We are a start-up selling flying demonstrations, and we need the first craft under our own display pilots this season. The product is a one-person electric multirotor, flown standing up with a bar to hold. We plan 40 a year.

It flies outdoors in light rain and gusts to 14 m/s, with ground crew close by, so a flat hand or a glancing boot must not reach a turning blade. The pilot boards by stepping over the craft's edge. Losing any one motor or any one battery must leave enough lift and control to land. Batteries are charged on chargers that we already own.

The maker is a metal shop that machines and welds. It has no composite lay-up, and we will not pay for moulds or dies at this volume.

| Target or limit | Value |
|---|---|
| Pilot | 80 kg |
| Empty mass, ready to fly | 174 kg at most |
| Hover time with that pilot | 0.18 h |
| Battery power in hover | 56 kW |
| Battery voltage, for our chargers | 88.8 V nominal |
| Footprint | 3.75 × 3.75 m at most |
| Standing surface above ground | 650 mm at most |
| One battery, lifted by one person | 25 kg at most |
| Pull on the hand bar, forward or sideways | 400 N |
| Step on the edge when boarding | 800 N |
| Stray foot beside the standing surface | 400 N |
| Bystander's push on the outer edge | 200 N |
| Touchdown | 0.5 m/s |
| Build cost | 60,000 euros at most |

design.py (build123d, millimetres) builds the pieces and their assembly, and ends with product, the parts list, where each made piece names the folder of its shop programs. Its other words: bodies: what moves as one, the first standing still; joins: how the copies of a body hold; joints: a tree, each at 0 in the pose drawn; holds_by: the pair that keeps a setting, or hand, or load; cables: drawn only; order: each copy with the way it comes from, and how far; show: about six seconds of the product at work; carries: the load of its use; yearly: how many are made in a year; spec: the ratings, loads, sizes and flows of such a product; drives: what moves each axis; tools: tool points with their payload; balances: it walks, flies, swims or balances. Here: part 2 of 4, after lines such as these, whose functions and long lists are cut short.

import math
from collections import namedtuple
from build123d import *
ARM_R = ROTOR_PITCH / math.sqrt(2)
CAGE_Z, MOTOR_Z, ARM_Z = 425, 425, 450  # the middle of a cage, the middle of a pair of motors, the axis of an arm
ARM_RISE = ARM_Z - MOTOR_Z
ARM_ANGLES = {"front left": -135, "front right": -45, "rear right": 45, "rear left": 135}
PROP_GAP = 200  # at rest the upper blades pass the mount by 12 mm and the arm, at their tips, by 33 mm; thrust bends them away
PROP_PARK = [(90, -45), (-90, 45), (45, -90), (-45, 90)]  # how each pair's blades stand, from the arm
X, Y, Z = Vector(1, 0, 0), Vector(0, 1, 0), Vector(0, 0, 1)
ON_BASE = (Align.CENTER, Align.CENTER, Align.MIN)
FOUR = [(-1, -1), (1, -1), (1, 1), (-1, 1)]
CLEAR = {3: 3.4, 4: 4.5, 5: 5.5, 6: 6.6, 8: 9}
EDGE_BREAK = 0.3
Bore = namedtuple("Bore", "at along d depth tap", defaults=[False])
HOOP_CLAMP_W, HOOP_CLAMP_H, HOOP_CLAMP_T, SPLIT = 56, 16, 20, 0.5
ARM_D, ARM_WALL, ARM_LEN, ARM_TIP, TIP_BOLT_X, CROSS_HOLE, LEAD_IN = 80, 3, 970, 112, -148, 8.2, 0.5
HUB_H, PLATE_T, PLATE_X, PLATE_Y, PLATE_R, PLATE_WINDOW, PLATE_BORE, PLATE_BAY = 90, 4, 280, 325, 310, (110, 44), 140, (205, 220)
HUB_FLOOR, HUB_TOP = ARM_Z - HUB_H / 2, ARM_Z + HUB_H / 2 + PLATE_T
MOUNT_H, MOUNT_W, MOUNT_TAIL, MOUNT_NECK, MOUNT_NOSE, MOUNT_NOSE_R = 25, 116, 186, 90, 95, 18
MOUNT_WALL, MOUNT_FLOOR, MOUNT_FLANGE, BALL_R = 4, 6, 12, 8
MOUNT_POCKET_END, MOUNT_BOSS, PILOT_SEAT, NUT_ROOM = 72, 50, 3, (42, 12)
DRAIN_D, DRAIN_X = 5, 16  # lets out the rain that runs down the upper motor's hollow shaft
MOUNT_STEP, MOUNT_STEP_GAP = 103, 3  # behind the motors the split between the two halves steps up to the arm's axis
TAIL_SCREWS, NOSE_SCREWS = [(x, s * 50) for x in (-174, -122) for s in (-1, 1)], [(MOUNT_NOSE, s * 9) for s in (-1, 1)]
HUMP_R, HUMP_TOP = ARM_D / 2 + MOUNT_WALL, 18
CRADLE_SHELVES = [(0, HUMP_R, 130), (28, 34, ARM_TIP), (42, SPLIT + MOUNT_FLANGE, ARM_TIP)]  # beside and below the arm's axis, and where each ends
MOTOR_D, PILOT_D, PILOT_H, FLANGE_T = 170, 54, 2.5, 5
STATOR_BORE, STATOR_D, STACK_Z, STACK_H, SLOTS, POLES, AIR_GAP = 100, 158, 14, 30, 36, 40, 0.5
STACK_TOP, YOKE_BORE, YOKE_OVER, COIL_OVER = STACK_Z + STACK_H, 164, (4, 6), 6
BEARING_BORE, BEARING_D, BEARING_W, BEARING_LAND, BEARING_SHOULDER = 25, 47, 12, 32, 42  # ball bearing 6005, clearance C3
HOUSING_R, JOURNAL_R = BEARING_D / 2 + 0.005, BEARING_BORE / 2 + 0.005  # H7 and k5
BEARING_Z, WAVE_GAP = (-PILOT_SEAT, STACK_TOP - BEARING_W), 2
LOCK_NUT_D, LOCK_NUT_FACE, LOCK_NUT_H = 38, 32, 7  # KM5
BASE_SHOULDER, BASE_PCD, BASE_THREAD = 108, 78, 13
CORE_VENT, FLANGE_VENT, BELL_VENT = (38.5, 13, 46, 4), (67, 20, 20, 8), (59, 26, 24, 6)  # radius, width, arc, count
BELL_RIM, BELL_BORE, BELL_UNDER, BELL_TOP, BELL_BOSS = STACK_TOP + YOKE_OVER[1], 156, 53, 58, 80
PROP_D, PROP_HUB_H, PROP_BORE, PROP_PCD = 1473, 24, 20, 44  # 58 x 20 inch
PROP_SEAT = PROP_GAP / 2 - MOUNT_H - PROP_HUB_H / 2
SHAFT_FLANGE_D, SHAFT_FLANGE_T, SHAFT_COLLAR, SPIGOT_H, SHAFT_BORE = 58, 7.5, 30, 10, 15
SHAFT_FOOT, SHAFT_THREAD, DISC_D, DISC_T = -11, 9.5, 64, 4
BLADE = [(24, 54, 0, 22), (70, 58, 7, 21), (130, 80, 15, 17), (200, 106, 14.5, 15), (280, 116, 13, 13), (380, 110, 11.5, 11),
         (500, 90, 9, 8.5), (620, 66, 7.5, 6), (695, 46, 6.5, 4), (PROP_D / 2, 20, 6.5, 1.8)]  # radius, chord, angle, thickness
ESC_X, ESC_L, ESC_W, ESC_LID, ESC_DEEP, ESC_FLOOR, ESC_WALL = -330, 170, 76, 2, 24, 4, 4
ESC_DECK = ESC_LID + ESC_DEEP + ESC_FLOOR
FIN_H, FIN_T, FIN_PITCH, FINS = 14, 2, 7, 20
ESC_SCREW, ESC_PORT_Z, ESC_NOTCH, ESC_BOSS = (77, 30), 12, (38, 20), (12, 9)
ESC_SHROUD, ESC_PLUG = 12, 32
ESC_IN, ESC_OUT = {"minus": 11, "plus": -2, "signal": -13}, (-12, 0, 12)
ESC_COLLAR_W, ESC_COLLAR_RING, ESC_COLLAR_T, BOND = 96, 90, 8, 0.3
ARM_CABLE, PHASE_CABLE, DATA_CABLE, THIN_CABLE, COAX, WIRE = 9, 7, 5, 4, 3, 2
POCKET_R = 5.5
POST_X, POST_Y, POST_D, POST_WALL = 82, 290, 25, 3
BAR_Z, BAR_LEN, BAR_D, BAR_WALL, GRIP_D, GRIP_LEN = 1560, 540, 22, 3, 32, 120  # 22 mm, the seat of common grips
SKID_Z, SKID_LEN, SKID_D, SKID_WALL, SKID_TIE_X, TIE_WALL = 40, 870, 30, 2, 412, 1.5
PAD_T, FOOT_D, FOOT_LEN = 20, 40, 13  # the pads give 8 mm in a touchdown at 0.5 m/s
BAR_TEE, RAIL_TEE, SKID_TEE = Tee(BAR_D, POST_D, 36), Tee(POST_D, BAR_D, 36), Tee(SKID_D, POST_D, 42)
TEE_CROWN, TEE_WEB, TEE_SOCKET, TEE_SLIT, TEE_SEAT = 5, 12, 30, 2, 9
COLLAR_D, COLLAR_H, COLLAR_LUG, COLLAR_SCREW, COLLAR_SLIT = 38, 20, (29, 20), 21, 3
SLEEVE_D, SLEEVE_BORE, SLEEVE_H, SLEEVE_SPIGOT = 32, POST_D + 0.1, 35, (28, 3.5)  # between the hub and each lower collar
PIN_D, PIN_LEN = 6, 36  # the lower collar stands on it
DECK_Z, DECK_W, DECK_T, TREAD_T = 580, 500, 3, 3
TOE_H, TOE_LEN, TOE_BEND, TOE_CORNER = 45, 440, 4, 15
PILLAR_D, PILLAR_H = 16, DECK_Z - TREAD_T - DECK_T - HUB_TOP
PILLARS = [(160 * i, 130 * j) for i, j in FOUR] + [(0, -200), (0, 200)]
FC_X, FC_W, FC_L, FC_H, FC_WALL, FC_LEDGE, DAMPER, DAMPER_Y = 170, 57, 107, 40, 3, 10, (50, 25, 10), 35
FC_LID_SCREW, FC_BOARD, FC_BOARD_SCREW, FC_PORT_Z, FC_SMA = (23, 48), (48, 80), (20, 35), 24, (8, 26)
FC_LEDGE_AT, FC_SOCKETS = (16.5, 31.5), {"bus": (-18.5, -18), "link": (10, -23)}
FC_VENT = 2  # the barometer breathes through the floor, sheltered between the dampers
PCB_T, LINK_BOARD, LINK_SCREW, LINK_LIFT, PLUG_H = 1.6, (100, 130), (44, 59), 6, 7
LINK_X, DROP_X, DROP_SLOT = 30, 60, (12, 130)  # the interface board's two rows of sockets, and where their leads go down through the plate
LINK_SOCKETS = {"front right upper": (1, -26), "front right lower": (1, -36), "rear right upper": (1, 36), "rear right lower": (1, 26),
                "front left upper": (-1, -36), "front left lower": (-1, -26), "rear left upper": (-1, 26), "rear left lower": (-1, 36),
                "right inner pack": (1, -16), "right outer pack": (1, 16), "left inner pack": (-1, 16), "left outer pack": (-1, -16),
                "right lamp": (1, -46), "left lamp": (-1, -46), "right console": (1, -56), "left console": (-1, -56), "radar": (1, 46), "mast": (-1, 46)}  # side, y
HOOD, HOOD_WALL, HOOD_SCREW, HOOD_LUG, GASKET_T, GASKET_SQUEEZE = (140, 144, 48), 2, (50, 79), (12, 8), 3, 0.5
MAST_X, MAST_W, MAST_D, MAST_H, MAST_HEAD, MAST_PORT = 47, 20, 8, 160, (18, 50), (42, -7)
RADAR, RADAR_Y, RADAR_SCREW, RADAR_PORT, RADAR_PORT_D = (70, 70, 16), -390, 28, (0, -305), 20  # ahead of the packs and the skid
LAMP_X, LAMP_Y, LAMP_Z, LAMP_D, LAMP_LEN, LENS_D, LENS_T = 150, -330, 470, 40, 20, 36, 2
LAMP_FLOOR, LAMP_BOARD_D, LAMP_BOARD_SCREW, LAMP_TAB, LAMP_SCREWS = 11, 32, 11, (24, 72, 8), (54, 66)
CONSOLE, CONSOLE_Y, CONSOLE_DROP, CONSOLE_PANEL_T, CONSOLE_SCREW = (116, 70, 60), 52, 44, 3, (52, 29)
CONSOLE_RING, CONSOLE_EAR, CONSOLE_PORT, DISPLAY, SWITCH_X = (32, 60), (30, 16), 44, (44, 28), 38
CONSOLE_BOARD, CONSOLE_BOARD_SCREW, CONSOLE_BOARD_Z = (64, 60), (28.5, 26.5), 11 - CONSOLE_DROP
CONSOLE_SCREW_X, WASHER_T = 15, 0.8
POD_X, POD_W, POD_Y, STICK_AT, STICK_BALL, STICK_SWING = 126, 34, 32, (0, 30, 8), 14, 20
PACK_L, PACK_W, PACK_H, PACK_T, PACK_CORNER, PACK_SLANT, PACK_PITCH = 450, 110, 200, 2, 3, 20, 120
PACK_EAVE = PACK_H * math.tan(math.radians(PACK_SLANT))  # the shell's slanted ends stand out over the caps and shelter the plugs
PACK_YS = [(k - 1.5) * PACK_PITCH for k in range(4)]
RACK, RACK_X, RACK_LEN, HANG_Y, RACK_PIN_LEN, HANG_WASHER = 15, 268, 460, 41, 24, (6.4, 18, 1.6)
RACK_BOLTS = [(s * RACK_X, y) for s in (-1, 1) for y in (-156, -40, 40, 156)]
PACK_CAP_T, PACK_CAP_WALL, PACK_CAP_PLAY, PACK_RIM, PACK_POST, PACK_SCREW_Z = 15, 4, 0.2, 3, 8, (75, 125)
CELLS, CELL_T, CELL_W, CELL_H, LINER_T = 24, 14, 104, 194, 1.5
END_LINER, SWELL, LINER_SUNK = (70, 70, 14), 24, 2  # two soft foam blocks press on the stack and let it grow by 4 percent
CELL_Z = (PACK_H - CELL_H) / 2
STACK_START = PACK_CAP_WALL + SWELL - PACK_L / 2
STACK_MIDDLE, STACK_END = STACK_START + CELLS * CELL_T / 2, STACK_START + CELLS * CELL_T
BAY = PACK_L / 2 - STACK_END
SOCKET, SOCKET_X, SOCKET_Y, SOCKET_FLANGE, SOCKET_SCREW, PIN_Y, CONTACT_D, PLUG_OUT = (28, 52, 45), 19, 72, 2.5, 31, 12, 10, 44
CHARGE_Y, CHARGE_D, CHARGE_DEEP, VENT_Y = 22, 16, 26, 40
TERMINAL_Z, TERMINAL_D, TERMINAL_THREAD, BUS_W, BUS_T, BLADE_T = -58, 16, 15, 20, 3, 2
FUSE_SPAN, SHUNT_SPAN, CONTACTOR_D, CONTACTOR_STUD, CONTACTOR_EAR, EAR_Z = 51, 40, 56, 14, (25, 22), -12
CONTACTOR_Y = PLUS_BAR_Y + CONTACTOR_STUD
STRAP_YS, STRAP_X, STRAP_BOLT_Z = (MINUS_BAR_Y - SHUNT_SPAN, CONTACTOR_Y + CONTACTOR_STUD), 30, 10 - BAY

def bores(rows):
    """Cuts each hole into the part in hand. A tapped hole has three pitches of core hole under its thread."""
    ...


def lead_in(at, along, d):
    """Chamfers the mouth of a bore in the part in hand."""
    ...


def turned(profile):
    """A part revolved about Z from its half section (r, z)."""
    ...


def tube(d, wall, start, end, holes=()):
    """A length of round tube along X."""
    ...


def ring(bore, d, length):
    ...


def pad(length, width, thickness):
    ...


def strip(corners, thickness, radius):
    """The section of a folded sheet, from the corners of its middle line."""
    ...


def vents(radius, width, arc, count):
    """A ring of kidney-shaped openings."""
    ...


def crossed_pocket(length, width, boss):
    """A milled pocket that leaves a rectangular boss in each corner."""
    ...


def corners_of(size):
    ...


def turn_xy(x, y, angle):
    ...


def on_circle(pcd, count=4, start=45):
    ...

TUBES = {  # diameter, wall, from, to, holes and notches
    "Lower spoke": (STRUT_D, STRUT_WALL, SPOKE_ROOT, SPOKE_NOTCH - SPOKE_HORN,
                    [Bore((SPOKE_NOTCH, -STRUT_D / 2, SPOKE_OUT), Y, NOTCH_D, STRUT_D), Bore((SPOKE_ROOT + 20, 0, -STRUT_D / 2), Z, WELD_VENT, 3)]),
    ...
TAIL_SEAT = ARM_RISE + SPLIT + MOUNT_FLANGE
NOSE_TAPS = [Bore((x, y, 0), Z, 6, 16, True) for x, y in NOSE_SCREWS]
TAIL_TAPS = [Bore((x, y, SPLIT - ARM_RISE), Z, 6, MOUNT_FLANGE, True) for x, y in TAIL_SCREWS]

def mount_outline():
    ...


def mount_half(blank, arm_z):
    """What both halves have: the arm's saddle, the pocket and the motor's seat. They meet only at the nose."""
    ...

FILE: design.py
def make_motor_mount():
    """The upper half. It carries the upper motor, and its tail rises over the arm; a bolt through the arm sets the rotors upright."""
    flank = [(MOUNT_W / 2, ARM_RISE - MOUNT_WALL), (MOUNT_W / 2, TAIL_SEAT), (HUMP_R, TAIL_SEAT), (HUMP_R, ARM_RISE + HUMP_TOP), (HUMP_TOP, ARM_RISE + HUMP_R)]
    with BuildPart() as blank:
        extrude(mount_outline(), amount=MOUNT_H)
        with BuildSketch(Plane.YZ.offset(-MOUNT_TAIL)):
            Polygon(*[(s * y, z) for s in (1, -1) for y, z in flank[::s]], align=None)
        extrude(amount=MOUNT_TAIL - MOUNT_NECK)
        with Locations((-MOUNT_TAIL, 0, 0)):
            Box(MOUNT_TAIL - MOUNT_STEP, MOUNT_W, ARM_RISE + SPLIT, align=(Align.MIN, Align.CENTER, Align.MIN), mode=Mode.SUBTRACT)
        bores([Bore((x, y, 0), Z, CLEAR[6], TAIL_SEAT) for x, y in TAIL_SCREWS + NOSE_SCREWS])
        bores([Bore((x, y, MOUNT_FLANGE), Z, 11, MOUNT_H) for x, y in NOSE_SCREWS])
        bores([Bore((DRAIN_X, 0, 0), Z, DRAIN_D, MOUNT_H - NUT_ROOM[1])])
    return mount_half(blank.part, ARM_RISE)


def cradle_shelf(beside, end):
    """What is milled off both flanks of the cradle's tail, or right across it."""
    with BuildSketch() as sketch:
        with Locations(*[(-end, s * (beside + MOUNT_W)) for s in ((-1, 1) if beside else (0,))]):
            RectangleRounded(MOUNT_TAIL, 2 * MOUNT_W, BALL_R + 1, align=(Align.MAX, Align.CENTER))
    return sketch.sketch


def make_motor_cradle():
    """The lower half, turned over. It carries the lower motor, the arm lies in its tail, and the six screws from the upper half end in it."""
    with BuildPart() as blank:
        extrude(mount_outline(), amount=MOUNT_H)
        with Locations((-MOUNT_TAIL, 0, 0)):
            Box(MOUNT_TAIL - MOUNT_STEP - MOUNT_STEP_GAP, MOUNT_W, ARM_RISE - SPLIT, align=(Align.MIN, Align.CENTER, Align.MAX))
        for beside, below, end in CRADLE_SHELVES:
            extrude(Pos(0, 0, below - ARM_RISE) * cradle_shelf(beside, end), amount=ARM_D, dir=Z, mode=Mode.SUBTRACT)
        bores(NOSE_TAPS + TAIL_TAPS)
    return mount_half(blank.part, -ARM_RISE)


# ---------------------------------------------------------------- motor and propeller
BASE_OUTSIDE = [(PILOT_D / 2 - 0.5, -PILOT_H), (PILOT_D / 2 - 0.025, 0.5 - PILOT_H), (PILOT_D / 2 - 0.025, 0), (MOTOR_D / 2 - 1, 0), (MOTOR_D / 2, 1),
                (MOTOR_D / 2, FLANGE_T - 1), (MOTOR_D / 2 - 1, FLANGE_T), (BASE_SHOULDER / 2, FLANGE_T), (BASE_SHOULDER / 2, STACK_Z),
                (STATOR_BORE / 2 - 0.025, STACK_Z), (STATOR_BORE / 2 - 0.025, STACK_TOP - 1), (STATOR_BORE / 2 - 1, STACK_TOP)]
BASE_LAND = (BEARING_Z[0] + BEARING_W, BEARING_Z[1] - WAVE_GAP)
BASE_INSIDE = [(HOUSING_R + 0.5, STACK_TOP), (HOUSING_R, STACK_TOP - 0.5), (HOUSING_R, BASE_LAND[1]), (BEARING_SHOULDER / 2, BASE_LAND[1]),
               (BEARING_SHOULDER / 2, BASE_LAND[0]), (HOUSING_R, BASE_LAND[0]), (HOUSING_R, 0.5 - PILOT_H), (HOUSING_R + 0.5, -PILOT_H)]
BASE_TAPS = [Bore((x, y, 0), Z, 6, BASE_THREAD, True) for x, y in on_circle(BASE_PCD)]
BELL_OUTSIDE = [(YOKE_BORE / 2 - 0.5, BELL_RIM - 4), (YOKE_BORE / 2 - 0.025, BELL_RIM - 3.5), (YOKE_BORE / 2 - 0.025, BELL_RIM), (MOTOR_D / 2, BELL_RIM),
                (MOTOR_D / 2, BELL_TOP - 3), (MOTOR_D / 2 - 3, BELL_TOP), (BELL_BOSS / 2 + 4, BELL_TOP), (BELL_BOSS / 2, PROP_SEAT)]
BELL_INSIDE = [(PROP_BORE / 2, PROP_SEAT), (PROP_BORE / 2, BELL_UNDER + 0.8), (PROP_BORE / 2 + 0.8, BELL_UNDER), (BELL_BORE / 2, BELL_UNDER), (BELL_BORE / 2, BELL_RIM - 4)]
SHAFT_PRESS, SHAFT_TOP, SHAFT_UNDER = PROP_BORE / 2 + 0.02, PROP_SEAT + SPIGOT_H, BELL_UNDER - SHAFT_FLANGE_T
THREAD_R, THREAD_TOP = BEARING_BORE / 2 - 0.02, SHAFT_FOOT + SHAFT_THREAD + 1
SHAFT_OUTSIDE = [(THREAD_R - 1, SHAFT_FOOT), (THREAD_R, SHAFT_FOOT + 1), (THREAD_R, THREAD_TOP), (JOURNAL_R, THREAD_TOP + 0.5), (JOURNAL_R, STACK_TOP), (SHAFT_COLLAR / 2, STACK_TOP),
                 (SHAFT_COLLAR / 2, SHAFT_UNDER), (SHAFT_FLANGE_D / 2, SHAFT_UNDER), (SHAFT_FLANGE_D / 2, BELL_UNDER), (SHAFT_PRESS, BELL_UNDER),
                 (SHAFT_PRESS, PROP_SEAT - 1), (PROP_BORE / 2 - 0.025, PROP_SEAT - 0.5), (PROP_BORE / 2 - 0.025, SHAFT_TOP - 1), (PROP_BORE / 2 - 1, SHAFT_TOP)]
SHAFT_TAPS = [Bore((x, y, BELL_UNDER), -Z, 6, SHAFT_FLANGE_T, True) for x, y in on_circle(PROP_PCD)]
PROP_HOLES = [Bore((x, y, PROP_SEAT), -Z, CLEAR[6], PROP_SEAT - BELL_UNDER) for x, y in on_circle(PROP_PCD)]
SPACER_BORE, SPACER_LEN = BEARING_BORE + 0.1, BEARING_Z[1] - BASE_LAND[0]


def make_motor_base():
    with BuildPart() as part:
        add(turned(BASE_OUTSIDE + BASE_INSIDE))
        extrude(vents(*CORE_VENT), amount=STACK_TOP, dir=Z, mode=Mode.SUBTRACT)
        extrude(vents(*FLANGE_VENT), amount=FLANGE_T, dir=Z, mode=Mode.SUBTRACT)
        bores(BASE_TAPS)
    return part.part


def make_stator():
    yoke, tip = STATOR_BORE / 2 + 6, STATOR_D / 2 - 2
    with BuildPart() as part:
        with BuildSketch(Plane.XY.offset(STACK_Z)):
            Circle(STATOR_D / 2)
            with PolarLocations(yoke, SLOTS, 180 / SLOTS):
                Rectangle(STATOR_D / 2, 2.4, align=(Align.MIN, Align.CENTER), mode=Mode.SUBTRACT)
            Circle(STATOR_BORE / 2, mode=Mode.SUBTRACT)
        extrude(amount=STACK_H)
        with BuildSketch(Plane.XY.offset(STACK_Z - COIL_OVER)):
            with PolarLocations(0, SLOTS):
                Polygon((yoke + 2, -4.5), (tip - 1, -6), (tip - 1, 6), (yoke + 2, 4.5), align=None)
        extrude(amount=STACK_H + 2 * COIL_OVER)
    return part.part


def make_magnet_ring():
    with BuildPart() as part:
        with BuildSketch(Plane.XY.offset(STACK_Z - YOKE_OVER[0])):
            Circle(MOTOR_D / 2)
            Circle(YOKE_BORE / 2, mode=Mode.SUBTRACT)
        extrude(amount=STACK_H + sum(YOKE_OVER))
        with BuildSketch(Plane.XY.offset(STACK_Z)):
            with PolarLocations(STATOR_D / 2 + AIR_GAP, POLES):
                Rectangle(3, 10.5, align=(Align.MIN, Align.CENTER))
        extrude(amount=STACK_H)
    return part.part


def make_bell():
    with BuildPart() as part:
        add(turned(BELL_OUTSIDE + BELL_INSIDE))
        extrude(Pos(0, 0, BELL_UNDER) * vents(*BELL_VENT), amount=BELL_TOP - BELL_UNDER, dir=Z, mode=Mode.SUBTRACT)
        bores(PROP_HOLES)
    return part.part


def make_shaft():
    with BuildPart() as part:
        add(turned([(SHAFT_BORE / 2, SHAFT_FOOT), *SHAFT_OUTSIDE, (SHAFT_BORE / 2, SHAFT_TOP)]))
        bores(SHAFT_TAPS)
    return part.part


def ball_track(land, play):
    """The groove that a bearing's balls run in; they hold its two rings together."""
    side = BEARING_W / 3 + play
    return [(land, side), (land - 0.8, side), (land - 0.8, BEARING_W - side), (land, BEARING_W - side)]


def make_bearing_inner_ring():
    land = BEARING_LAND / 2
    return turned([(BEARING_BORE / 2, 0), (land, 0), *ball_track(land, 0), (land, BEARING_W), (BEARING_BORE / 2, BEARING_W)])


def make_bearing_outer_ring():
    """With its seals and balls."""
    land = BEARING_LAND / 2 + 0.3
    return turned([(BEARING_D / 2, 0), (land, 0), *ball_track(land, 0.05), (land, BEARING_W), (BEARING_D / 2, BEARING_W)])


def make_spacer():
    return ring(SPACER_BORE, SHAFT_COLLAR, SPACER_LEN)


def make_retainer():
    """A self-locking bearing nut; it clamps both inner rings and the spacer against the shaft's collar."""
    r = LOCK_NUT_D / 2
    with BuildPart() as part:
        add(turned([(BEARING_BORE / 2, 0), (LOCK_NUT_FACE / 2, 0), (r, 1.7), (r, LOCK_NUT_H), (BEARING_BORE / 2, LOCK_NUT_H)]))
        with PolarLocations(r, 4):
            Box(4, 5, 2 * LOCK_NUT_H, mode=Mode.SUBTRACT)
    return part.part


def make_wave_spring():
    """Five waves of 0.4 mm strip, drawn 0.15 mm into the shoulder and the outer ring that it presses apart."""
    strip_t, swing = 0.4, WAVE_GAP / 2 - 0.05
    rims = [Edge.make_spline([Vector(x, y, swing * (1 + math.cos(k * math.pi / 2)) - 0.15) for k, (x, y) in enumerate(on_circle(d, 20, 0))], periodic=True)
            for d in (BEARING_SHOULDER - 2, BEARING_D - 0.6)]
    return Solid.extrude(Face.make_surface_from_curves(*rims), Z * strip_t)


def make_clamp_disc():
    with BuildPart() as part:
        with BuildSketch():
            Circle(DISC_D / 2)
            Circle(PROP_BORE / 2, mode=Mode.SUBTRACT)
            with Locations(*on_circle(PROP_PCD)):
                Circle(CLEAR[6] / 2, mode=Mode.SUBTRACT)
            with Locations(*on_circle(PROP_PCD, start=0)):
                Circle(5, mode=Mode.SUBTRACT)
        extrude(amount=DISC_T)
    return part.part


def propeller(hand):
    """Two blades that lift toward +Z; hand is 1 if it turns anticlockwise seen from above."""
    sections = []
    for radius, chord, angle, thick in BLADE:
        points = []
        for k in range(16):
            u, side = (1 - math.cos(k * math.pi / 8)) / 2, math.sin(k * math.pi / 8)
            height = thick / 2 * side * (1.3 - 0.85 * u) / 0.96 + 0.02 * chord * (4 * u * (1 - u) - 0.5) * (radius > 100)
            y, z = turn_xy(chord * (0.5 - u), height, angle)
            points.append(Vector(radius, hand * y, z))
        sections.append(Wire([Edge.make_spline(points, periodic=True, parameters=list(range(17)))]))
    with BuildPart() as part:
        Cylinder(BELL_BOSS / 2, PROP_HUB_H)
        with PolarLocations(0, 2):
            add(Solid.make_loft(sections))
        bores([Bore((x, y, PROP_HUB_H / 2), -Z, d, PROP_HUB_H) for d, spots in ((PROP_BORE, [(0, 0)]), (CLEAR[6], on_circle(PROP_PCD))) for x, y in spots])
    return part.part


# ---------------------------------------------------------------- speed controller
ESC_SCREW_HOLES = [Bore((x, y, ESC_DECK), -Z, CLEAR[4], ESC_DECK) for x, y in corners_of(ESC_SCREW)]
ESC_COLLAR_TAPS = [Bore((i * ESC_COLLAR_W / 2, j * ESC_SCREW[1], 0), X * -i, 4, 12, True) for i, j in FOUR]
ESC_TERMINAL_X = ESC_L / 2 - ESC_WALL - 5


def make_controller_case():
    """Its fins stand upright in the rotors' wash."""
    with BuildPart() as part:
        with BuildSketch(Plane.XY.offset(ESC_LID)):
            RectangleRounded(ESC_L, ESC_W, 6)
        extrude(amount=ESC_DECK - ESC_LID)
        with BuildSketch(Plane.XY.offset(ESC_DECK)):
            with GridLocations(FIN_PITCH, 0, FINS, 1):
                Rectangle(FIN_T, ESC_W)
        extrude(amount=FIN_H)
        extrude(Pos(0, 0, ESC_LID) * crossed_pocket(ESC_L - 2 * ESC_WALL, ESC_W - 2 * ESC_WALL, ESC_BOSS), amount=ESC_DEEP, mode=Mode.SUBTRACT)
        with Locations((0, 0, ESC_LID)):
            Box(ESC_L, *ESC_NOTCH, align=ON_BASE, mode=Mode.SUBTRACT)
        bores(ESC_SCREW_HOLES)
    return part.part


def controller_socket():
    """Fills the notch in one end of the case and is bolted to the power stage; z = 0 is the case's end face."""
    wide, high = ESC_NOTCH
    with BuildPart() as part:
        Box(wide, high, ESC_L / 2 - ESC_TERMINAL_X, align=(Align.CENTER, Align.CENTER, Align.MAX))
        Box(wide + 4, high, ESC_SHROUD, align=ON_BASE)
        Box(wide, high - 4, ESC_SHROUD, align=ON_BASE, mode=Mode.SUBTRACT)
        with Locations((wide / 4, high / 2 - 2, 0)):
            Box(3, 3, ESC_SHROUD, align=ON_BASE)
    return part.part


def controller_plug():
    """Its groove runs on the socket's key."""
    wide, high = ESC_NOTCH
    with BuildPart() as part:
        Box(wide + 0.04, high - 3.96, ESC_SHROUD, align=ON_BASE)
        with Locations((wide / 4, high / 2 - 2, 0)):
            Box(3.4, 3.4, ESC_SHROUD, align=ON_BASE, mode=Mode.SUBTRACT)
        with Locations((0, 0, ESC_SHROUD)):
            Box(wide + 4, high, ESC_PLUG - ESC_SHROUD, align=ON_BASE)
        chamfer(part.faces().sort_by(Axis.Z)[-1].edges(), 1.5)
    return part.part


def make_controller_lid():
    with BuildPart() as part:
        with BuildSketch():
            RectangleRounded(ESC_L, ESC_W, 6)
            with Locations(*corners_of(ESC_SCREW)):
                Circle(CLEAR[4] / 2, mode=Mode.SUBTRACT)
        extrude(amount=ESC_LID)
    return part.part


def make_power_stage():
    """Its 24 transistors lie against the floor of the case."""
    floor = ESC_LID + ESC_DEEP
    with BuildPart() as part:
        with BuildSketch(Plane.XY.offset(floor - 3)):
            with GridLocations(15, 18, 8, 3):
                Rectangle(10, 12)
        extrude(amount=3)
        with BuildSketch(Plane.XY.offset(floor - 3)):
            RectangleRounded(132, 64, 5)
            Rectangle(2 * ESC_TERMINAL_X, 42)
        extrude(amount=-2)
        with Locations(*[(s * (ESC_TERMINAL_X - 5), y, floor - 5) for s, ys in ((-1, ESC_IN.values()), (1, ESC_OUT)) for y in ys]):
            Box(10, 9, 12, align=(Align.CENTER, Align.CENTER, Align.MAX))
        with Locations(*[(x, y, floor - 11.5) for x in (-50, -34, -18) for y in (-15, 15)]):
            Cylinder(7, 26, rotation=(90, 0, 0))
        with Locations((25, 0, floor - 6)):
            Box(14, 14, 2)
    return part.part


def make_controller_collar():
    with BuildPart() as part:
        with BuildSketch(Plane.XY.offset(-ESC_COLLAR_T / 2)):
            Circle(ESC_COLLAR_RING / 2)
            RectangleRounded(ESC_COLLAR_W, ESC_W - 4, 2)
            Circle((ARM_D + BOND) / 2, mode=Mode.SUBTRACT)
        extrude(amount=ESC_COLLAR_T)
        bores(ESC_COLLAR_TAPS)
    return part.part


# ---------------------------------------------------------------- posts, bars, skids and deck
def make_post():
    return tube(*TUBES["Post"])


def make_wired_post():
    return tube(*TUBES["Wired post"])


def make_handlebar():
    return tube(*TUBES["Handlebar"])


def make_knee_rail():
    return tube(*TUBES["Knee rail"])


def make_skid_bar():
    return tube(*TUBES["Skid bar"])


def make_skid_tie():
    return tube(*TUBES["Skid tie"])


def tee_sizes(tee):
    """Along the stem: the crown, the pinch screw, the socket's floor and its mouth."""
    r = tee.through / 2
    return -r - TEE_CROWN, r + TEE_WEB / 2, r + TEE_WEB, r + TEE_WEB + TEE_SOCKET


def tee_profile(tee):
    crown, _, floor, mouth = tee_sizes(tee)
    r, bore = tee.body / 2, tee.stem / 2
    return [(r - 2, crown), (r, crown + 2), (r, mouth - 8), (r - 2.5, mouth)], [(bore + 0.5, mouth), (bore, mouth - 0.5), (bore, floor)]


def tee_fitting(tee):
    """One tube passes through along X, the other ends in the socket along Z; one screw across the slit grips both."""
    crown, screw, floor, mouth = tee_sizes(tee)
    outside, inside = tee_profile(tee)
    with BuildPart() as part:
        add(turned([(0, crown), *outside, *inside, (0, floor)]))
        bores([Bore((-tee.body, 0, 0), X, tee.through, 2 * tee.body)])
        Box(2 * tee.body, TEE_SLIT, mouth, align=ON_BASE, mode=Mode.SUBTRACT)
        bores([Bore((0, TEE_SEAT, screw), Y, 10.5, tee.body), Bore((0, 0, screw), Y, CLEAR[6], tee.body), Bore((0, 0, screw), -Y, 6, tee.body)])
    return part.part


def make_bar_tee():
    return tee_fitting(BAR_TEE)


def make_rail_tee():
    return tee_fitting(RAIL_TEE)


def make_skid_tee():
    return tee_fitting(SKID_TEE)


COLLAR_TAP = Bore((-COLLAR_SCREW, 0, COLLAR_H / 2), -Z, 6, COLLAR_H, True)
COLLAR_PINCH_HOLES = [Bore((COLLAR_SCREW + 1, COLLAR_LUG[1] / 2, 0), -Y, CLEAR[5], COLLAR_LUG[1] / 2),
                      Bore((COLLAR_SCREW + 1, -COLLAR_LUG[1] / 2, 0), Y, 5, (COLLAR_LUG[1] - COLLAR_SLIT) / 2, True)]


def make_post_collar():
    with BuildPart() as part:
        with BuildSketch(Plane.XY.offset(-COLLAR_H / 2)) as outline:
            Circle(COLLAR_D / 2 - 2)
            RectangleRounded(2 * COLLAR_LUG[0], COLLAR_LUG[1], 2)
            fillet([v for v in outline.vertices() if abs(v.X) < COLLAR_D / 2 and abs(abs(v.Y) - COLLAR_LUG[1] / 2) < 0.01], POCKET_R)
            Circle(POST_D / 2, mode=Mode.SUBTRACT)
            Rectangle(COLLAR_LUG[0], COLLAR_SLIT, align=(Align.MIN, Align.CENTER), mode=Mode.SUBTRACT)
        extrude(amount=COLLAR_H)
        for s in (-1, 1):
            lead_in((0, 0, s * COLLAR_H / 2), Z * -s, POST_D)
        bores([COLLAR_TAP, *COLLAR_PINCH_HOLES])
    return part.part


SLEEVE_TOP = SLEEVE_H + SLEEVE_SPIGOT[1]
SLEEVE_OUTSIDE = [(SLEEVE_SPIGOT[0] / 2 - 0.3, SLEEVE_TOP), (SLEEVE_SPIGOT[0] / 2, SLEEVE_TOP - 0.3), (SLEEVE_SPIGOT[0] / 2, SLEEVE_H), (SLEEVE_D / 2, SLEEVE_H), (SLEEVE_D / 2, 0)]
SLEEVE_INSIDE = [(SLEEVE_BORE / 2 + LEAD_IN, 0), (SLEEVE_BORE / 2, LEAD_IN), (SLEEVE_BORE / 2, SLEEVE_TOP)]


def make_post_sleeve():
    """Its spigot centres the post in the lower plate. The hub stands on it, and a tie screw draws the collar up against its foot."""
    return turned(SLEEVE_OUTSIDE + SLEEVE_INSIDE)


def make_grip():
    with BuildPart() as part:
        add(turned([(0, 3), (GRIP_D / 2 - 2, 3), (GRIP_D / 2, 1), (GRIP_D / 2, 7 - GRIP_LEN), (GRIP_D / 2 + 3, 5 - GRIP_LEN), (GRIP_D / 2 + 3, 2 - GRIP_LEN),
                    (BAR_D / 2, 2 - GRIP_LEN), (BAR_D / 2, 0), (0, 0)]))
    return part.part


def make_tube_plug():
    """Its heel, toward +x, stands on the floor, so that the craft cannot rock on the pads under the posts."""
    bore = SKID_D / 2 - SKID_WALL + 0.4  # the rubber is squeezed by the tube
    with BuildPart() as part:
        with BuildSketch():
            Circle(FOOT_D / 2)
            RectangleRounded(SKID_Z, SKID_D, 4, align=(Align.MIN, Align.CENTER))
        extrude(amount=FOOT_LEN)
        add(turned([(bore, 0), (bore, -14), (bore - 2, -14), (bore - 2, 0)]))
    return part.part


def dowel(length):
    r = PIN_D / 2 + 0.005
    return turned([(0, 0), (r - 0.6, 0), (r, 0.6), (r, length - 0.6), (r - 0.6, length), (0, length)])


def make_skid_pad():
    with BuildPart() as part:
        Cylinder(SKID_TEE.body / 2 - 3, PAD_T, align=ON_BASE)
    return part.part


DECK_FLAT = DECK_W / 2 - DECK_T - TOE_BEND


def deck_floor(inset=0):
    with BuildSketch() as sketch:
        Rectangle(2 * (DECK_FLAT - inset), 2 * (DECK_FLAT - inset))
        chamfer(sketch.vertices(), DECK_FLAT - TOE_LEN / 2)
    return sketch.sketch


def make_deck():
    """A tray: its four edges are folded up as toe boards."""
    wall = (DECK_W - DECK_T) / 2
    with BuildPart() as board:
        extrude(Plane.XZ * strip([(DECK_FLAT - 10, DECK_T / 2), (wall, DECK_T / 2), (wall, TOE_H)], DECK_T, TOE_BEND), amount=TOE_LEN / 2, both=True)
        fillet(board.edges().filter_by(Axis.X).group_by(Axis.Z)[-1], TOE_CORNER)
        rim = board.edges().filter_by(lambda edge: abs(edge.center().Y) > TOE_LEN / 2 - TOE_CORNER or edge.center().Z > TOE_H - 1)
        chamfer(rim.filter_by(lambda edge: edge.length > DECK_T + 1), EDGE_BREAK)
    with BuildPart() as part:
        extrude(deck_floor(), amount=DECK_T)
        chamfer(part.edges().filter_by(Plane.XY), EDGE_BREAK)
        with PolarLocations(0, 4):
            add(board.part)
        bores([Bore((x, y, 0), Z, CLEAR[6], DECK_T) for x, y in PILLARS])
    return part.part


def make_tread():
    with BuildPart() as part:
        with BuildSketch():
            add(deck_floor(2))
            with Locations(*PILLARS):
                Circle(7, mode=Mode.SUBTRACT)
        extrude(amount=TREAD_T)
    return part.part


PILLAR_OUTSIDE = [(PILLAR_D / 2 - 0.5, 0), (PILLAR_D / 2, 0.5), (PILLAR_D / 2, PILLAR_H - 0.5), (PILLAR_D / 2 - 0.5, PILLAR_H)]
PILLAR_THREAD = 15


def make_pillar():
    with BuildPart() as part:
        add(turned([(0, 0), *PILLAR_OUTSIDE, (0, PILLAR_H)]))
        bores([Bore((0, 0, 0), Z, 6, PILLAR_THREAD, True), Bore((0, 0, PILLAR_H), -Z, 6, PILLAR_THREAD, True)])
    return part.part


# ---------------------------------------------------------------- batteries
PACK_SCREWS = [Bore((i * (PACK_L - PACK_CAP_T) / 2, j * PACK_W / 2, z), Y * -j, 4, PACK_T) for j in (-1, 1) for i in (-1, 1) for z in PACK_SCREW_Z]
PACK_HANGS = corners_of((RACK_X, HANG_Y))
PACK_HOLES = [Bore((x, y, PACK_H), -Z, CLEAR[6], PACK_T) for x, y in [*PACK_HANGS, (-RACK_X, 0), (RACK_X, 0)]]  # for the screws and the two pins
RACK_TAPS = [Bore((0, y, RACK), -Z, 6, RACK, True) for y in [y for x, y in RACK_BOLTS if x > 0] + [y + s * HANG_Y for y in PACK_YS for s in (-1, 1)]]
RACK_PINS = [Bore((0, y, RACK), -Z, PIN_D, RACK) for y in PACK_YS]
SOCKET_SCREWS = [(i * SOCKET_X, SOCKET_Y + j * SOCKET_SCREW) for i, j in FOUR]
CONTACTOR_SCREWS = [(s * CONTACTOR_EAR[0], CONTACTOR_Y + s * CONTACTOR_EAR[1]) for s in (-1, 1)]
PACK_POSTS = [(x, PACK_H / 2 + y) for x, y in corners_of((PACK_W / 2 - PACK_POST, PACK_H / 2 - PACK_POST))]
CAP_W, CAP_HIGH = PACK_W - 2 * (PACK_T + PACK_CAP_PLAY), PACK_H - 2 * (PACK_T + PACK_CAP_PLAY)


def make_pack_shell():
    """Box section with both ends sawn on the slant. The pack is lifted by its eaves, and screwed to the racks through them."""
    with BuildPart() as part:
        with BuildSketch(Plane.YZ):
            with Locations((0, PACK_H / 2)):
                RectangleRounded(PACK_W, PACK_H, PACK_CORNER)
                RectangleRounded(PACK_W - 2 * PACK_T, PACK_H - 2 * PACK_T, PACK_CORNER - PACK_T, mode=Mode.SUBTRACT)
        extrude(amount=PACK_L, both=True)
        for s in (-1, 1):
            split(bisect_by=Plane((s * PACK_L / 2, 0, 0), z_dir=(-s * PACK_H, 0, PACK_EAVE)))
        fillet(part.faces().filter_by(lambda face: face.inner_wires()).edges(), EDGE_BREAK)
        bores(PACK_SCREWS + PACK_HOLES)
    return part.part


def pack_cap():
    """An end of the pack, sealed into the shell, with bosses for its screws."""
    with BuildPart() as part:
        with BuildSketch():
            with Locations((0, PACK_H / 2)):
                RectangleRounded(CAP_W, CAP_HIGH, 2)
        extrude(amount=-PACK_CAP_T)
        with BuildSketch(Plane.XY.offset(-PACK_CAP_WALL)):
            with Locations((0, PACK_H / 2)):
                RectangleRounded(CAP_W - 2 * PACK_RIM, CAP_HIGH - 2 * PACK_RIM, 2)
            with Locations(*[(s * CAP_W / 2, y) for s in (-1, 1) for y in PACK_SCREW_Z]):
                RectangleRounded(28, 10, 2, mode=Mode.SUBTRACT)
        extrude(amount=-PACK_CAP_T, mode=Mode.SUBTRACT)
        bores([Bore((s * CAP_W / 2, y, -PACK_CAP_T / 2), X * -s, 2.7, 11) for s in (-1, 1) for y in PACK_SCREW_Z])
    return part.part


def make_socket_cap():
    """Carries the switchgear. The four pillars of the cells' end plate bear on its corners."""
    with BuildPart() as part:
        add(pack_cap())
        with BuildSketch():
            with Locations(*PACK_POSTS):
                RectangleRounded(PACK_POST + 2, PACK_POST + 2, 1)
        extrude(amount=-PACK_CAP_T)
        with BuildSketch():
            with Locations(*SOCKET_SCREWS, *CONTACTOR_SCREWS):
                Circle(4.5)
        extrude(amount=EAR_Z)
        with BuildSketch():
            with Locations((-SOCKET_X, SOCKET_Y), (SOCKET_X, SOCKET_Y)):
                RectangleRounded(SOCKET[0] + 0.6, SOCKET[1] + 0.6, 4)
            with Locations((0, CHARGE_Y)):
                Circle(CHARGE_D / 2 + 0.25)
        extrude(amount=EAR_Z, mode=Mode.SUBTRACT)
        bores([*[Bore((x, y, 0), -Z, 2.7, 10) for x, y in SOCKET_SCREWS], *[Bore((x, y, EAR_Z), Z, 2.7, 10) for x, y in CONTACTOR_SCREWS]])
    return part.part


def make_vent_cap():
    with BuildPart() as part:
        add(pack_cap())
        bores([Bore((0, VENT_Y, 0), -Z, 12.5, PACK_CAP_WALL)])
    return part.part


def make_cell_stack():
    """Pouch cells in series between two end plates, with both terminals and four pillars at the socket's end."""
    with BuildPart() as part:
        with Locations((STACK_START, 0, CELL_Z)):
            Box(CELLS * CELL_T, CELL_W - 4, CELL_H, align=(Align.MIN, Align.CENTER, Align.MIN))
        with Locations(*[(STACK_START + (k + 0.5) * CELL_T, 0, CELL_Z) for k in range(CELLS)]):
            Box(CELL_T - 1, CELL_W, CELL_H, align=ON_BASE)
        with BuildSketch(Plane.YZ.offset(STACK_END)):
            with Locations(*PACK_POSTS):
                Circle(PACK_POST / 2)
        extrude(amount=BAY - PACK_CAP_T)
        with Locations(*[(STACK_END, STRAP_X, z) for z in STRAP_YS]):
            Box(BUS_W, BUS_W, BUS_W, align=(Align.MIN, Align.MAX, Align.CENTER))
        bores([Bore((PACK_L / 2 + STRAP_BOLT_Z, STRAP_X, z), -Y, 8, TERMINAL_THREAD) for z in STRAP_YS])
    return part.part


def make_management_board():
    with BuildPart() as part:
        Box(2, 90, 96, align=(Align.MIN, Align.CENTER, Align.CENTER))
        with Locations((2, -20, 20), (2, 5, 20)):
            Box(2, 14, 14, align=(Align.MIN, Align.CENTER, Align.CENTER))
        with Locations((2, 0, -15)):
            Box(10, 50, 25, align=(Align.MIN, Align.CENTER, Align.CENTER))
        with Locations((2, -40, 0)):
            Box(8, 8, 90, align=(Align.MIN, Align.CENTER, Align.CENTER))
    return part.part


def terminal(y, base, top):
    """A tapped M8 post that points into the pack."""
    with BuildPart() as part:
        with Locations((0, y, top)):
            Cylinder(TERMINAL_D / 2, base - top, align=ON_BASE)
    return part.part


SOCKET_POSTS = ((-PIN_Y, TERMINAL_Z), (PIN_Y, TERMINAL_Z - BUS_T))  # minus, plus


def make_pack_socket():
    """Its live contacts are sleeves that lie 6 mm down holes too narrow for a finger."""
    wide, high, deep = SOCKET
    with BuildPart() as part:
        with BuildSketch():
            RectangleRounded(wide, high, 4)
        extrude(amount=-deep)
        with BuildSketch():
            RectangleRounded(wide + 6, 2 * SOCKET_SCREW + 10, 5)
            with Locations((0, -SOCKET_SCREW), (0, SOCKET_SCREW)):
                Circle(2, mode=Mode.SUBTRACT)
        extrude(amount=SOCKET_FLANGE)
        add([terminal(y, -deep, z) for y, z in SOCKET_POSTS])
        for y, z in SOCKET_POSTS:
            bores([Bore((0, y, SOCKET_FLANGE), -Z, CONTACT_D, 24), Bore((0, y, z), Z, 8, TERMINAL_THREAD)])
        with Locations((wide / 2 - 4, 0, SOCKET_FLANGE)):
            Box(4, 16, 16, mode=Mode.SUBTRACT)
    return part.part


def make_pack_plug():
    """Its cables leave upward. The signal tongue at one side keys it."""
    wide, high, _ = SOCKET
    with BuildPart() as part:
        add(pad(wide + 2, high + 2, PLUG_OUT))
        chamfer(part.faces().sort_by(Axis.Z)[-1].edges(), 1.5)
        with BuildSketch():
            with Locations((0, -PIN_Y), (0, PIN_Y)):
                Circle(CONTACT_D / 2 + 0.02)  # slit pins, sprung against their sleeves
        extrude(amount=-16)
        with Locations((wide / 2 - 4, 0, 0)):
            Box(3.6, 15.6, 15)
    return part.part

def make_contactor():
    body = TERMINAL_Z + 13
    with BuildPart() as part:
        with BuildSketch(Plane.XY.offset(EAR_Z)):
            SlotCenterPoint((0, 0), CONTACTOR_EAR, 10)
        extrude(amount=-4)
        with BuildSketch(Plane.XY.offset(-PACK_CAP_WALL)):
            Circle(CONTACTOR_D / 2)
        extrude(amount=body + PACK_CAP_WALL)
        add([terminal(s * CONTACTOR_STUD, body, TERMINAL_Z) for s in (-1, 1)])
        for s in (-1, 1):
            bores([Bore((0, s * CONTACTOR_STUD, TERMINAL_Z), Z, 8, TERMINAL_THREAD), Bore((s * CONTACTOR_EAR[0], s * CONTACTOR_EAR[1], EAR_Z), -Z, 4, 4)])
    return part.part


def link(span, width, thickness, holes):
    """A flat conductor along X with holes for M8."""
    with BuildPart() as part:
        with BuildSketch():
            SlotCenterToCenter(span, width)
            with GridLocations(span / (holes - 1), 0, holes, 1):
                Circle(CLEAR[8] / 2, mode=Mode.SUBTRACT)
        extrude(amount=thickness)
    return part.part


def make_copper_link():
    """Shares one pole between the pack's two sockets."""
    return link(2 * SOCKET_X, BUS_W, BUS_T, 3)


def bolted_element(span, body):
    """A fuse or a shunt."""
    with BuildPart() as part:
        add(link(span, TERMINAL_D, BLADE_T, 2))
        Box(*body, align=ON_BASE)
    return part.part


def make_strap():
    """Laminated copper, which gives when the cells settle: from the terminals' plane round to the side of the stack's terminal."""
    path = [(-BUS_W / 2, TERMINAL_Z - BUS_T / 2), (STRAP_X + BUS_T / 2, TERMINAL_Z - BUS_T / 2), (STRAP_X + BUS_T / 2, STRAP_BOLT_Z - BUS_W / 2 + 1)]
    with BuildPart() as part:
        extrude(Plane.XZ * strip(path, BUS_T, BUS_T), amount=BUS_W / 2, both=True)
        bores([Bore((0, 0, TERMINAL_Z), -Z, CLEAR[8], BUS_T), Bore((STRAP_X, 0, STRAP_BOLT_Z), X, CLEAR[8], BUS_T)])
    return part.part


def make_pack_rack():
    """One of two bars under the hub. A pin in each finds a pack's place while its screws go in from below."""
    with BuildPart() as part:
        Box(RACK, RACK_LEN, RACK, align=ON_BASE)
        bores(RACK_TAPS + RACK_PINS)
    return part.part


def make_side_liner():
    """Self-adhesive foam, squeezed by a third between the cells and the pack's wall."""
    return pad(CELLS * CELL_T, CELL_H, LINER_T)


def make_edge_liner():
    return pad(CELLS * CELL_T, CELL_W + 1, LINER_T)


def make_end_liner():
    return pad(*END_LINER)


# ---------------------------------------------------------------- avionics, lamps and controls
FC_RIM = FC_H - FC_WALL
FC_TAPS = [Bore((x, y, z), -Z, 3, deep, True) for z, deep, size in ((FC_RIM, 8, FC_LID_SCREW), (FC_LEDGE, 6, FC_BOARD_SCREW)) for x, y in corners_of(size)]
FC_PORTS = [Bore((-FC_W / 2, 0, FC_PORT_Z), X, 12.2, FC_WALL), Bore((FC_SMA[0], -FC_L / 2, FC_SMA[1]), Y, 6.5, FC_WALL),  # M12 and SMA sockets
            Bore((0, 0, 0), Z, FC_VENT, FC_WALL)]


def make_computer_case():
    inside = FC_W - 2 * FC_WALL, FC_L - 2 * FC_WALL
    with BuildPart() as part:
        with BuildSketch():
            RectangleRounded(FC_W, FC_L, 4)
        extrude(amount=FC_RIM)
        extrude(Pos(0, 0, FC_LEDGE) * crossed_pocket(*inside, (6, 7)), amount=FC_H, mode=Mode.SUBTRACT)
        extrude(Pos(0, 0, FC_WALL) * crossed_pocket(*inside, [size / 2 - at for size, at in zip(inside, FC_LEDGE_AT)]), amount=FC_H, mode=Mode.SUBTRACT)
        bores(FC_TAPS + FC_PORTS)
    return part.part


def plate(size, corner, thickness, screws, d):
    """A rounded rectangle with a screw hole near each corner."""
    with BuildPart() as part:
        with BuildSketch():
            RectangleRounded(*size, corner)
            with Locations(*corners_of(screws)):
                Circle(d / 2, mode=Mode.SUBTRACT)
        extrude(amount=thickness)
    return part.part


def make_computer_lid():
    return plate((FC_W, FC_L), 4, FC_WALL, FC_LID_SCREW, CLEAR[3])


def make_flight_board():
    return plate(FC_BOARD, 3, PCB_T, FC_BOARD_SCREW, 3.2)


def make_interface_board():
    return plate(LINK_BOARD, 3, PCB_T, LINK_SCREW, 3.2)


HOOD_PORT_Z = DAMPER[2] + FC_PORT_Z


def make_hood():
    """Covers the interface board. Its four lugs stop on the plate when its rim has squeezed the gasket."""
    wide, long, high = HOOD
    with BuildPart() as part:
        with BuildSketch(Plane.XY.offset(GASKET_T - GASKET_SQUEEZE)):
            RectangleRounded(wide, long, 6)
        extrude(amount=high - GASKET_T + GASKET_SQUEEZE)
        offset(amount=-HOOD_WALL, openings=part.faces().sort_by(Axis.Z)[0])
        for x, y in corners_of(HOOD_SCREW):
            with Locations((x, y, 0)):
                Box(HOOD_LUG[0], 2 * (HOOD_SCREW[1] - long / 2 - 1), GASKET_T + 1, align=ON_BASE)
            with Locations((x, y - math.copysign(1, y), GASKET_T + 1)):
                Box(HOOD_LUG[0], 2 * (HOOD_SCREW[1] - long / 2), HOOD_LUG[1] - GASKET_T - 1, align=ON_BASE)
        bores([Bore((x, y, 0), Z, CLEAR[4], HOOD_LUG[1]) for x, y in corners_of(HOOD_SCREW)])
        bores([Bore((s * wide / 2, 0, HOOD_PORT_Z), X * -s, 12.5, HOOD_WALL) for s in (-1, 1)])
    return part.part


def make_hood_gasket():
    """Shuts the slots in the plate. Each lead is pushed through a hole a little smaller than itself, which seals and holds it."""
    with BuildPart() as part:
        with BuildSketch():
            RectangleRounded(HOOD[0] + 1, HOOD[1] + 1, 6)
            with Locations(*[(side * DROP_X, y) for side, y in LINK_SOCKETS.values()]):
                Circle(THIN_CABLE / 2 - 0.1, mode=Mode.SUBTRACT)
            with Locations(*corners_of(LINK_SCREW)):
                Circle(3.5, mode=Mode.SUBTRACT)
        extrude(amount=GASKET_T)
    return part.part


def make_console_board():
    return plate(CONSOLE_BOARD, 3, PCB_T, CONSOLE_BOARD_SCREW, 2.7)


def make_mast():
    """Clamps on a bar that runs along X; receiver and compass are in its head, far from the power cables."""
    with BuildPart() as part:
        with BuildSketch(Plane.YZ):
            Circle(GRIP_D / 2)
        extrude(amount=MAST_W / 2, both=True)
        Cylinder(MAST_D / 2, MAST_H, align=ON_BASE)
        with Locations((0, 0, MAST_H)):
            Cylinder(MAST_HEAD[0] / 2, MAST_HEAD[1], align=(Align.CENTER, Align.CENTER, Align.MAX))
        chamfer(part.faces().sort_by(Axis.Z)[-1].edges(), 2)
        bores([Bore((-MAST_W / 2, 0, 0), X, BAR_D, MAST_W)])
    return part.part


def make_damper():
    return pad(*DAMPER)


def panel_part(thread, inside, steps):
    """A round part whose thread passes through a panel, whose face is z = 0. steps: (diameter, height) above it."""
    with BuildPart() as part:
        Cylinder(thread / 2, inside, align=(Align.CENTER, Align.CENTER, Align.MAX))
        for d, height in steps:
            Cylinder(d / 2, height, align=ON_BASE)
    return part.part


def make_key_switch():
    with BuildPart() as part:
        add(panel_part(16, 24, [(20, 4)]))
        with BuildSketch(Plane.XZ):
            RectangleRounded(16, 22, 4, align=(Align.CENTER, Align.MIN))
        extrude(amount=1.5, both=True)
    return part.part


def make_stop_switch():
    with BuildPart() as part:
        add(panel_part(16, 24, [(24, 16)]))
        bores([Bore((0, 0, 16), -Z, 20, 10)])
        Cylinder(8, 13, align=ON_BASE)
    return part.part


def make_radar():
    with BuildPart() as part:
        with BuildSketch():
            RectangleRounded(*RADAR[:2], 8)
        extrude(amount=-RADAR[2])
        chamfer(part.faces().sort_by(Axis.Z)[0].edges(), 3)
        bores([Bore((s * RADAR_SCREW, 0, 0), -Z, 3, 8) for s in (-1, 1)])
    return part.part


def make_lamp_housing():
    """The lens faces -y. It hangs in front of the hub from a tab that lies on the upper plate."""
    wide, reach, thick = LAMP_TAB
    with BuildPart() as part:
        with BuildSketch(Plane.XZ):
            Circle(LAMP_D / 2)
        extrude(amount=-LAMP_LEN)
        with BuildSketch():
            with Locations((0, LAMP_FLOOR)):
                RectangleRounded(wide, LAMP_LEN - LAMP_FLOOR, 4, align=(Align.CENTER, Align.MIN))
        extrude(amount=HUB_TOP - LAMP_Z)
        with BuildSketch(Plane.XY.offset(HUB_TOP - LAMP_Z)):
            with Locations((0, LAMP_FLOOR)):
                RectangleRounded(wide, reach - LAMP_FLOOR, 4, align=(Align.CENTER, Align.MIN))
        extrude(amount=thick)
        bores([Bore((0, 0, 0), Y, d, deep) for d, deep in ((LENS_D + 0.3, LENS_T), (LAMP_BOARD_D + 1, LAMP_FLOOR), (10, LAMP_LEN))])
        bores([Bore((s * LAMP_BOARD_SCREW, LAMP_FLOOR, 0), Y, 1.7, 7) for s in (-1, 1)])
        bores([Bore((0, y, HUB_TOP - LAMP_Z), Z, CLEAR[4], thick) for y in LAMP_SCREWS])
    return part.part


def make_lens():
    with BuildPart() as part:
        Cylinder(LENS_D / 2, LENS_T, align=ON_BASE)
    return part.part


def make_lamp_board():
    with BuildPart() as part:
        with BuildSketch():
            Circle(LAMP_BOARD_D / 2)
            with Locations((-LAMP_BOARD_SCREW, 0), (LAMP_BOARD_SCREW, 0)):
                Circle(2.7 / 2, mode=Mode.SUBTRACT)
        extrude(amount=PCB_T)
    return part.part


CONSOLE_TOP, CONSOLE_PINCH = CONSOLE[2] - CONSOLE_DROP, 6 - CONSOLE_EAR[0]
SWITCH_HOLES = [Bore((s * SWITCH_X, 0, CONSOLE_PANEL_T), -Z, 16.3, CONSOLE_PANEL_T) for s in (-1, 1)]
CONSOLE_PINCHES = [(s * CONSOLE_SCREW_X, CONSOLE_PINCH) for s in (-1, 1)]


def make_console():
    """Clamps on the handlebar, which runs along X, between the two tees."""
    wide, deep, high = CONSOLE
    with BuildPart() as part:
        with BuildSketch(Plane.XY.offset(-CONSOLE_DROP)):
            with Locations((0, CONSOLE_Y)):
                RectangleRounded(wide, deep, 6)
        extrude(amount=high)
        with BuildSketch(Plane.YZ):
            Circle(CONSOLE_RING[0] / 2)
            Rectangle(CONSOLE_Y - deep / 2 + 1, CONSOLE_RING[0] - 8, align=(Align.MIN, Align.CENTER))
            RectangleRounded(*CONSOLE_EAR, 2, align=(Align.MAX, Align.CENTER))
            Circle(BAR_D / 2, mode=Mode.SUBTRACT)
            Rectangle(CONSOLE_EAR[0], 2, align=(Align.MAX, Align.CENTER), mode=Mode.SUBTRACT)
        extrude(amount=CONSOLE_RING[1] / 2, both=True)
        with BuildSketch(Plane((0, CONSOLE_Y, 3 - CONSOLE_DROP))):
            RectangleRounded(wide - 6, deep - 6, 3)
            with Locations(*corners_of(CONSOLE_SCREW)):
                Circle(4.5, mode=Mode.SUBTRACT)
        extrude(amount=high, mode=Mode.SUBTRACT)
        with BuildSketch(Plane((0, CONSOLE_Y, -CONSOLE_DROP))):
            with Locations(*corners_of(CONSOLE_BOARD_SCREW)):
                Circle(3)
        extrude(amount=CONSOLE_BOARD_Z + CONSOLE_DROP)
        bores([Bore((x, CONSOLE_Y + y, CONSOLE_BOARD_Z), -Z, 1.7, 7) for x, y in corners_of(CONSOLE_BOARD_SCREW)])
        bores([Bore((x, CONSOLE_Y + y, CONSOLE_TOP), -Z, 2.7, 11) for x, y in corners_of(CONSOLE_SCREW)])
        bores([Bore((x, y, -CONSOLE_EAR[1] / 2), Z, CLEAR[4], CONSOLE_EAR[1]) for x, y in CONSOLE_PINCHES])
        for s in (-1, 1):
            bores([Bore((s * CONSOLE_PORT, CONSOLE_Y, -CONSOLE_DROP), Z, 12.5, 3), Bore((s * wide / 2, POD_Y, 0), X * -s, THIN_CABLE + 0.3, 3)])
        bores([Bore((MAST_PORT[0], CONSOLE_Y - deep / 2, MAST_PORT[1]), Y, COAX + 0.3, 3)])
    return part.part


def make_console_panel():
    with BuildPart() as part:
        add(plate(CONSOLE[:2], 6, CONSOLE_PANEL_T, CONSOLE_SCREW, 4))
        with BuildSketch():
            RectangleRounded(DISPLAY[0] + 0.4, DISPLAY[1] + 0.4, 2)
        extrude(amount=CONSOLE_PANEL_T, mode=Mode.SUBTRACT)
        bores(SWITCH_HOLES)
    return part.part


def make_display():
    with BuildPart() as part:
        with BuildSketch():
            RectangleRounded(*DISPLAY, 2)
        extrude(amount=-14)
        with BuildSketch():
            RectangleRounded(DISPLAY[0] + 6, DISPLAY[1] + 6, 3)
        extrude(amount=2)
    return part.part


def make_stick_pod():
    with BuildPart() as part:
        with BuildSketch(Plane.YZ):
            Circle(GRIP_D / 2)
            RectangleRounded(POD_Y + 14, 26, 5, align=(Align.MIN, Align.CENTER))
            Circle(BAR_D / 2, mode=Mode.SUBTRACT)
        extrude(amount=POD_W / 2, both=True)
        with Locations(STICK_AT):
            Sphere(STICK_BALL / 2 + 0.05, mode=Mode.SUBTRACT)
            Cone(3, 7, 7, align=ON_BASE, mode=Mode.SUBTRACT)
    return part.part


def make_thumb_stick():
    """The pod's own springs centre it."""
    with BuildPart() as part:
        Sphere(STICK_BALL / 2)
        add(turned([(0, 0), (2, 0), (2, 19), (9, 21), (8, 25), (0, 25)]))
    return part.part


# ---------------------------------------------------------------- standard parts
HEADS = {"ISO4762": {3: (5.5, 3, 2.5), 4: (7, 4, 3), 5: (8.5, 5, 4), 6: (10, 6, 5), 8: (13, 8, 6)},
         "ISO7380": {3: (5.7, 1.65, 2), 4: (7.6, 2.2, 2.5), 5: (9.5, 2.75, 3), 6: (10.5, 3.3, 4)},
         "TAPPING": {2.2: (4.2, 1.8, 0), 3.5: (6.6, 2.9, 0)}}  # diameter, height, key
NUTS = {4: (7, 3.8, 5), 6: (10, 5.2, 7), 8: (13, 6.8, 9.2)}  # ISO 10511: across flats, height of the hexagon, height
TIP_BOLT = (8, 100, 5.3)  # ISO 4017: thread, length, height of the head
SCREWS = {"Root bolt": ("ISO4762", 8, 110), "Mount screw": ("ISO4762", 6, 25), "Motor screw": ("ISO4762", 6, 16),
          "Propeller screw": ("ISO4762", 6, 45), "Controller screw": ("ISO4762", 4, 40), "Hanger screw": ("ISO4762", 6, 30), "Cap screw": ("ISO4762", 5, 25),
          "Hoop screw": ("ISO4762", 6, 45), "Tee screw": ("ISO4762", 6, 25), "Collar screw": ("ISO7380", 6, 16), "Pinch screw": ("ISO4762", 5, 20),
          "Deck screw": ("ISO7380", 6, 16), "Rack screw": ("ISO4762", 6, 16), "Pack bolt": ("ISO4762", 6, 16), "Pack screw": ("TAPPING", 3.5, 9.5),
          "Guard screw": ("ISO4762", 4, 20), "Tie screw": ("ISO4762", 6, 55), "Socket screw": ("TAPPING", 3.5, 9.5), "Contactor screw": ("TAPPING", 3.5, 13), "Terminal screw": ("ISO4762", 8, 16),
          "Clamp screw": ("ISO7380", 5, 12), "Hood screw": ("ISO7380", 4, 12), "Panel screw": ("TAPPING", 3.5, 13),
          "Radar screw": ("ISO7380", 3, 10), "Board screw": ("ISO7380", 3, 6), "Console board screw": ("TAPPING", 2.2, 6.5),
          "Computer screw": ("ISO7380", 3, 8), "Lamp screw": ("ISO7380", 4, 12), "Lamp board screw": ("TAPPING", 2.2, 6.5), "Console screw": ("ISO4762", 4, 25)}


def make_screw(standard, d, length):
    head, high, key = HEADS[standard][d]
    tip = [(0.1 * d, -length), (d / 2, 0.8 * d - length)] if standard == "TAPPING" else [(0.4 * d, -length), (d / 2, 0.1 * d - length)]
    crown = [(head / 2, 0.9 * high), (0.45 * head, high)] if standard == "ISO4762" else [(head / 2, 0.2 * high), (0.42 * head, 0.6 * high), (0.28 * head, high)]
    with BuildPart() as part:
        add(turned([(0, -length), *tip, (d / 2, 0), (head / 2, 0), *crown, (0, high)]))
        with BuildSketch(Plane.XY.offset(high)):
            if key:
                RegularPolygon(key / 2, 6, major_radius=False)
            else:
                Rectangle(d * 0.9, d * 0.2)
                Rectangle(d * 0.2, d * 0.9)
        extrude(amount=-0.55 * high, mode=Mode.SUBTRACT)
    return part.part


def make_tip_bolt():
    """Its low hexagon head stays well under the blades' roots."""
    d, length, head = TIP_BOLT
    with BuildPart() as part:
        with BuildSketch():
            RegularPolygon(NUTS[d][0] / 2, 6, major_radius=False)
        extrude(amount=head)
        add(turned([(0, -length), (0.4 * d, -length), (d / 2, 0.1 * d - length), (d / 2, 0), (0, 0)]))
    return part.part


def make_nut(d):
    flats, hexagon, high = NUTS[d]
    with BuildPart() as part:
        with BuildSketch():
            RegularPolygon(flats / 2, 6, major_radius=False)
        extrude(amount=hexagon)
        Cylinder(0.46 * flats, high, align=ON_BASE)
        bores([Bore((0, 0, 0), Z, d, high)])
    return part.part


def thin_nut(d, flats, high):
    with BuildPart() as part:
        with BuildSketch():
            RegularPolygon(flats / 2, 6, major_radius=False)
        extrude(amount=high)
        bores([Bore((0, 0, 0), Z, d, high)])
    return part.part


def gland(d, length, flats, high, bore):
    """Its thread points to -z."""
    with BuildPart() as part:
        add(turned([(0, -length), (d / 2, -length), (d / 2, 5.5), (0.55 * flats, 5.5), (0.55 * flats, high - 5), (d / 2, high), (0, high)]))
        with BuildSketch():
            RegularPolygon(flats / 2, 6, major_radius=False)
        extrude(amount=3.5)
        bores([Bore((0, 0, -length), Z, bore, length + high)])
    return part.part


def make_standoff():
    with BuildPart() as part:
        with BuildSketch():
            RegularPolygon(2.75, 6, major_radius=False)
        extrude(amount=LINK_LIFT)
        add(panel_part(3, PLATE_T, []))
        bores([Bore((0, 0, LINK_LIFT), -Z, 3, LINK_LIFT - 1)])
    return part.part


# ---------------------------------------------------------------- places
def frame(at, z, x=None):
    return Plane(at, x_dir=x, z_dir=z).location


def way(place, direction):
    """A direction of a local frame, in the product's."""
    return (place * Pos(direction)).position - place.position


OVER = Rot(180, 0, 0)
ARMS = [Rot(0, 0, a) * Pos(0, 0, ARM_Z) for a in ARM_ANGLES.values()]
TIPS = [arm * Pos(ARM_R, 0, 0) for arm in ARMS]  # where the axes of an arm and its rotors cross
STATIONS, CAGES = [[tip * Pos(0, 0, z - ARM_Z) for tip in TIPS] for z in (MOTOR_Z, CAGE_Z)]
FLANKS, HALVES, GUARDS = [[p * turn for p in places for turn in (Location(), OVER)] for places in (TIPS, STATIONS, CAGES)]  # each upright and turned over
ROTOR_NAMES = [f"{arm} {level}" for arm in ARM_ANGLES for level in ("upper", "lower")]
HANDS = [1 if (k // 2 + k) % 2 == 0 else -1 for k in range(8)]
MOTORS = [h * Pos(0, 0, MOUNT_H) for h in HALVES]
PROPS = [s * Pos(0, 0, z * PROP_GAP / 2) * Rot(0, 0, a) for s, park in zip(STATIONS, PROP_PARK) for z, a in zip((1, -1), park)]
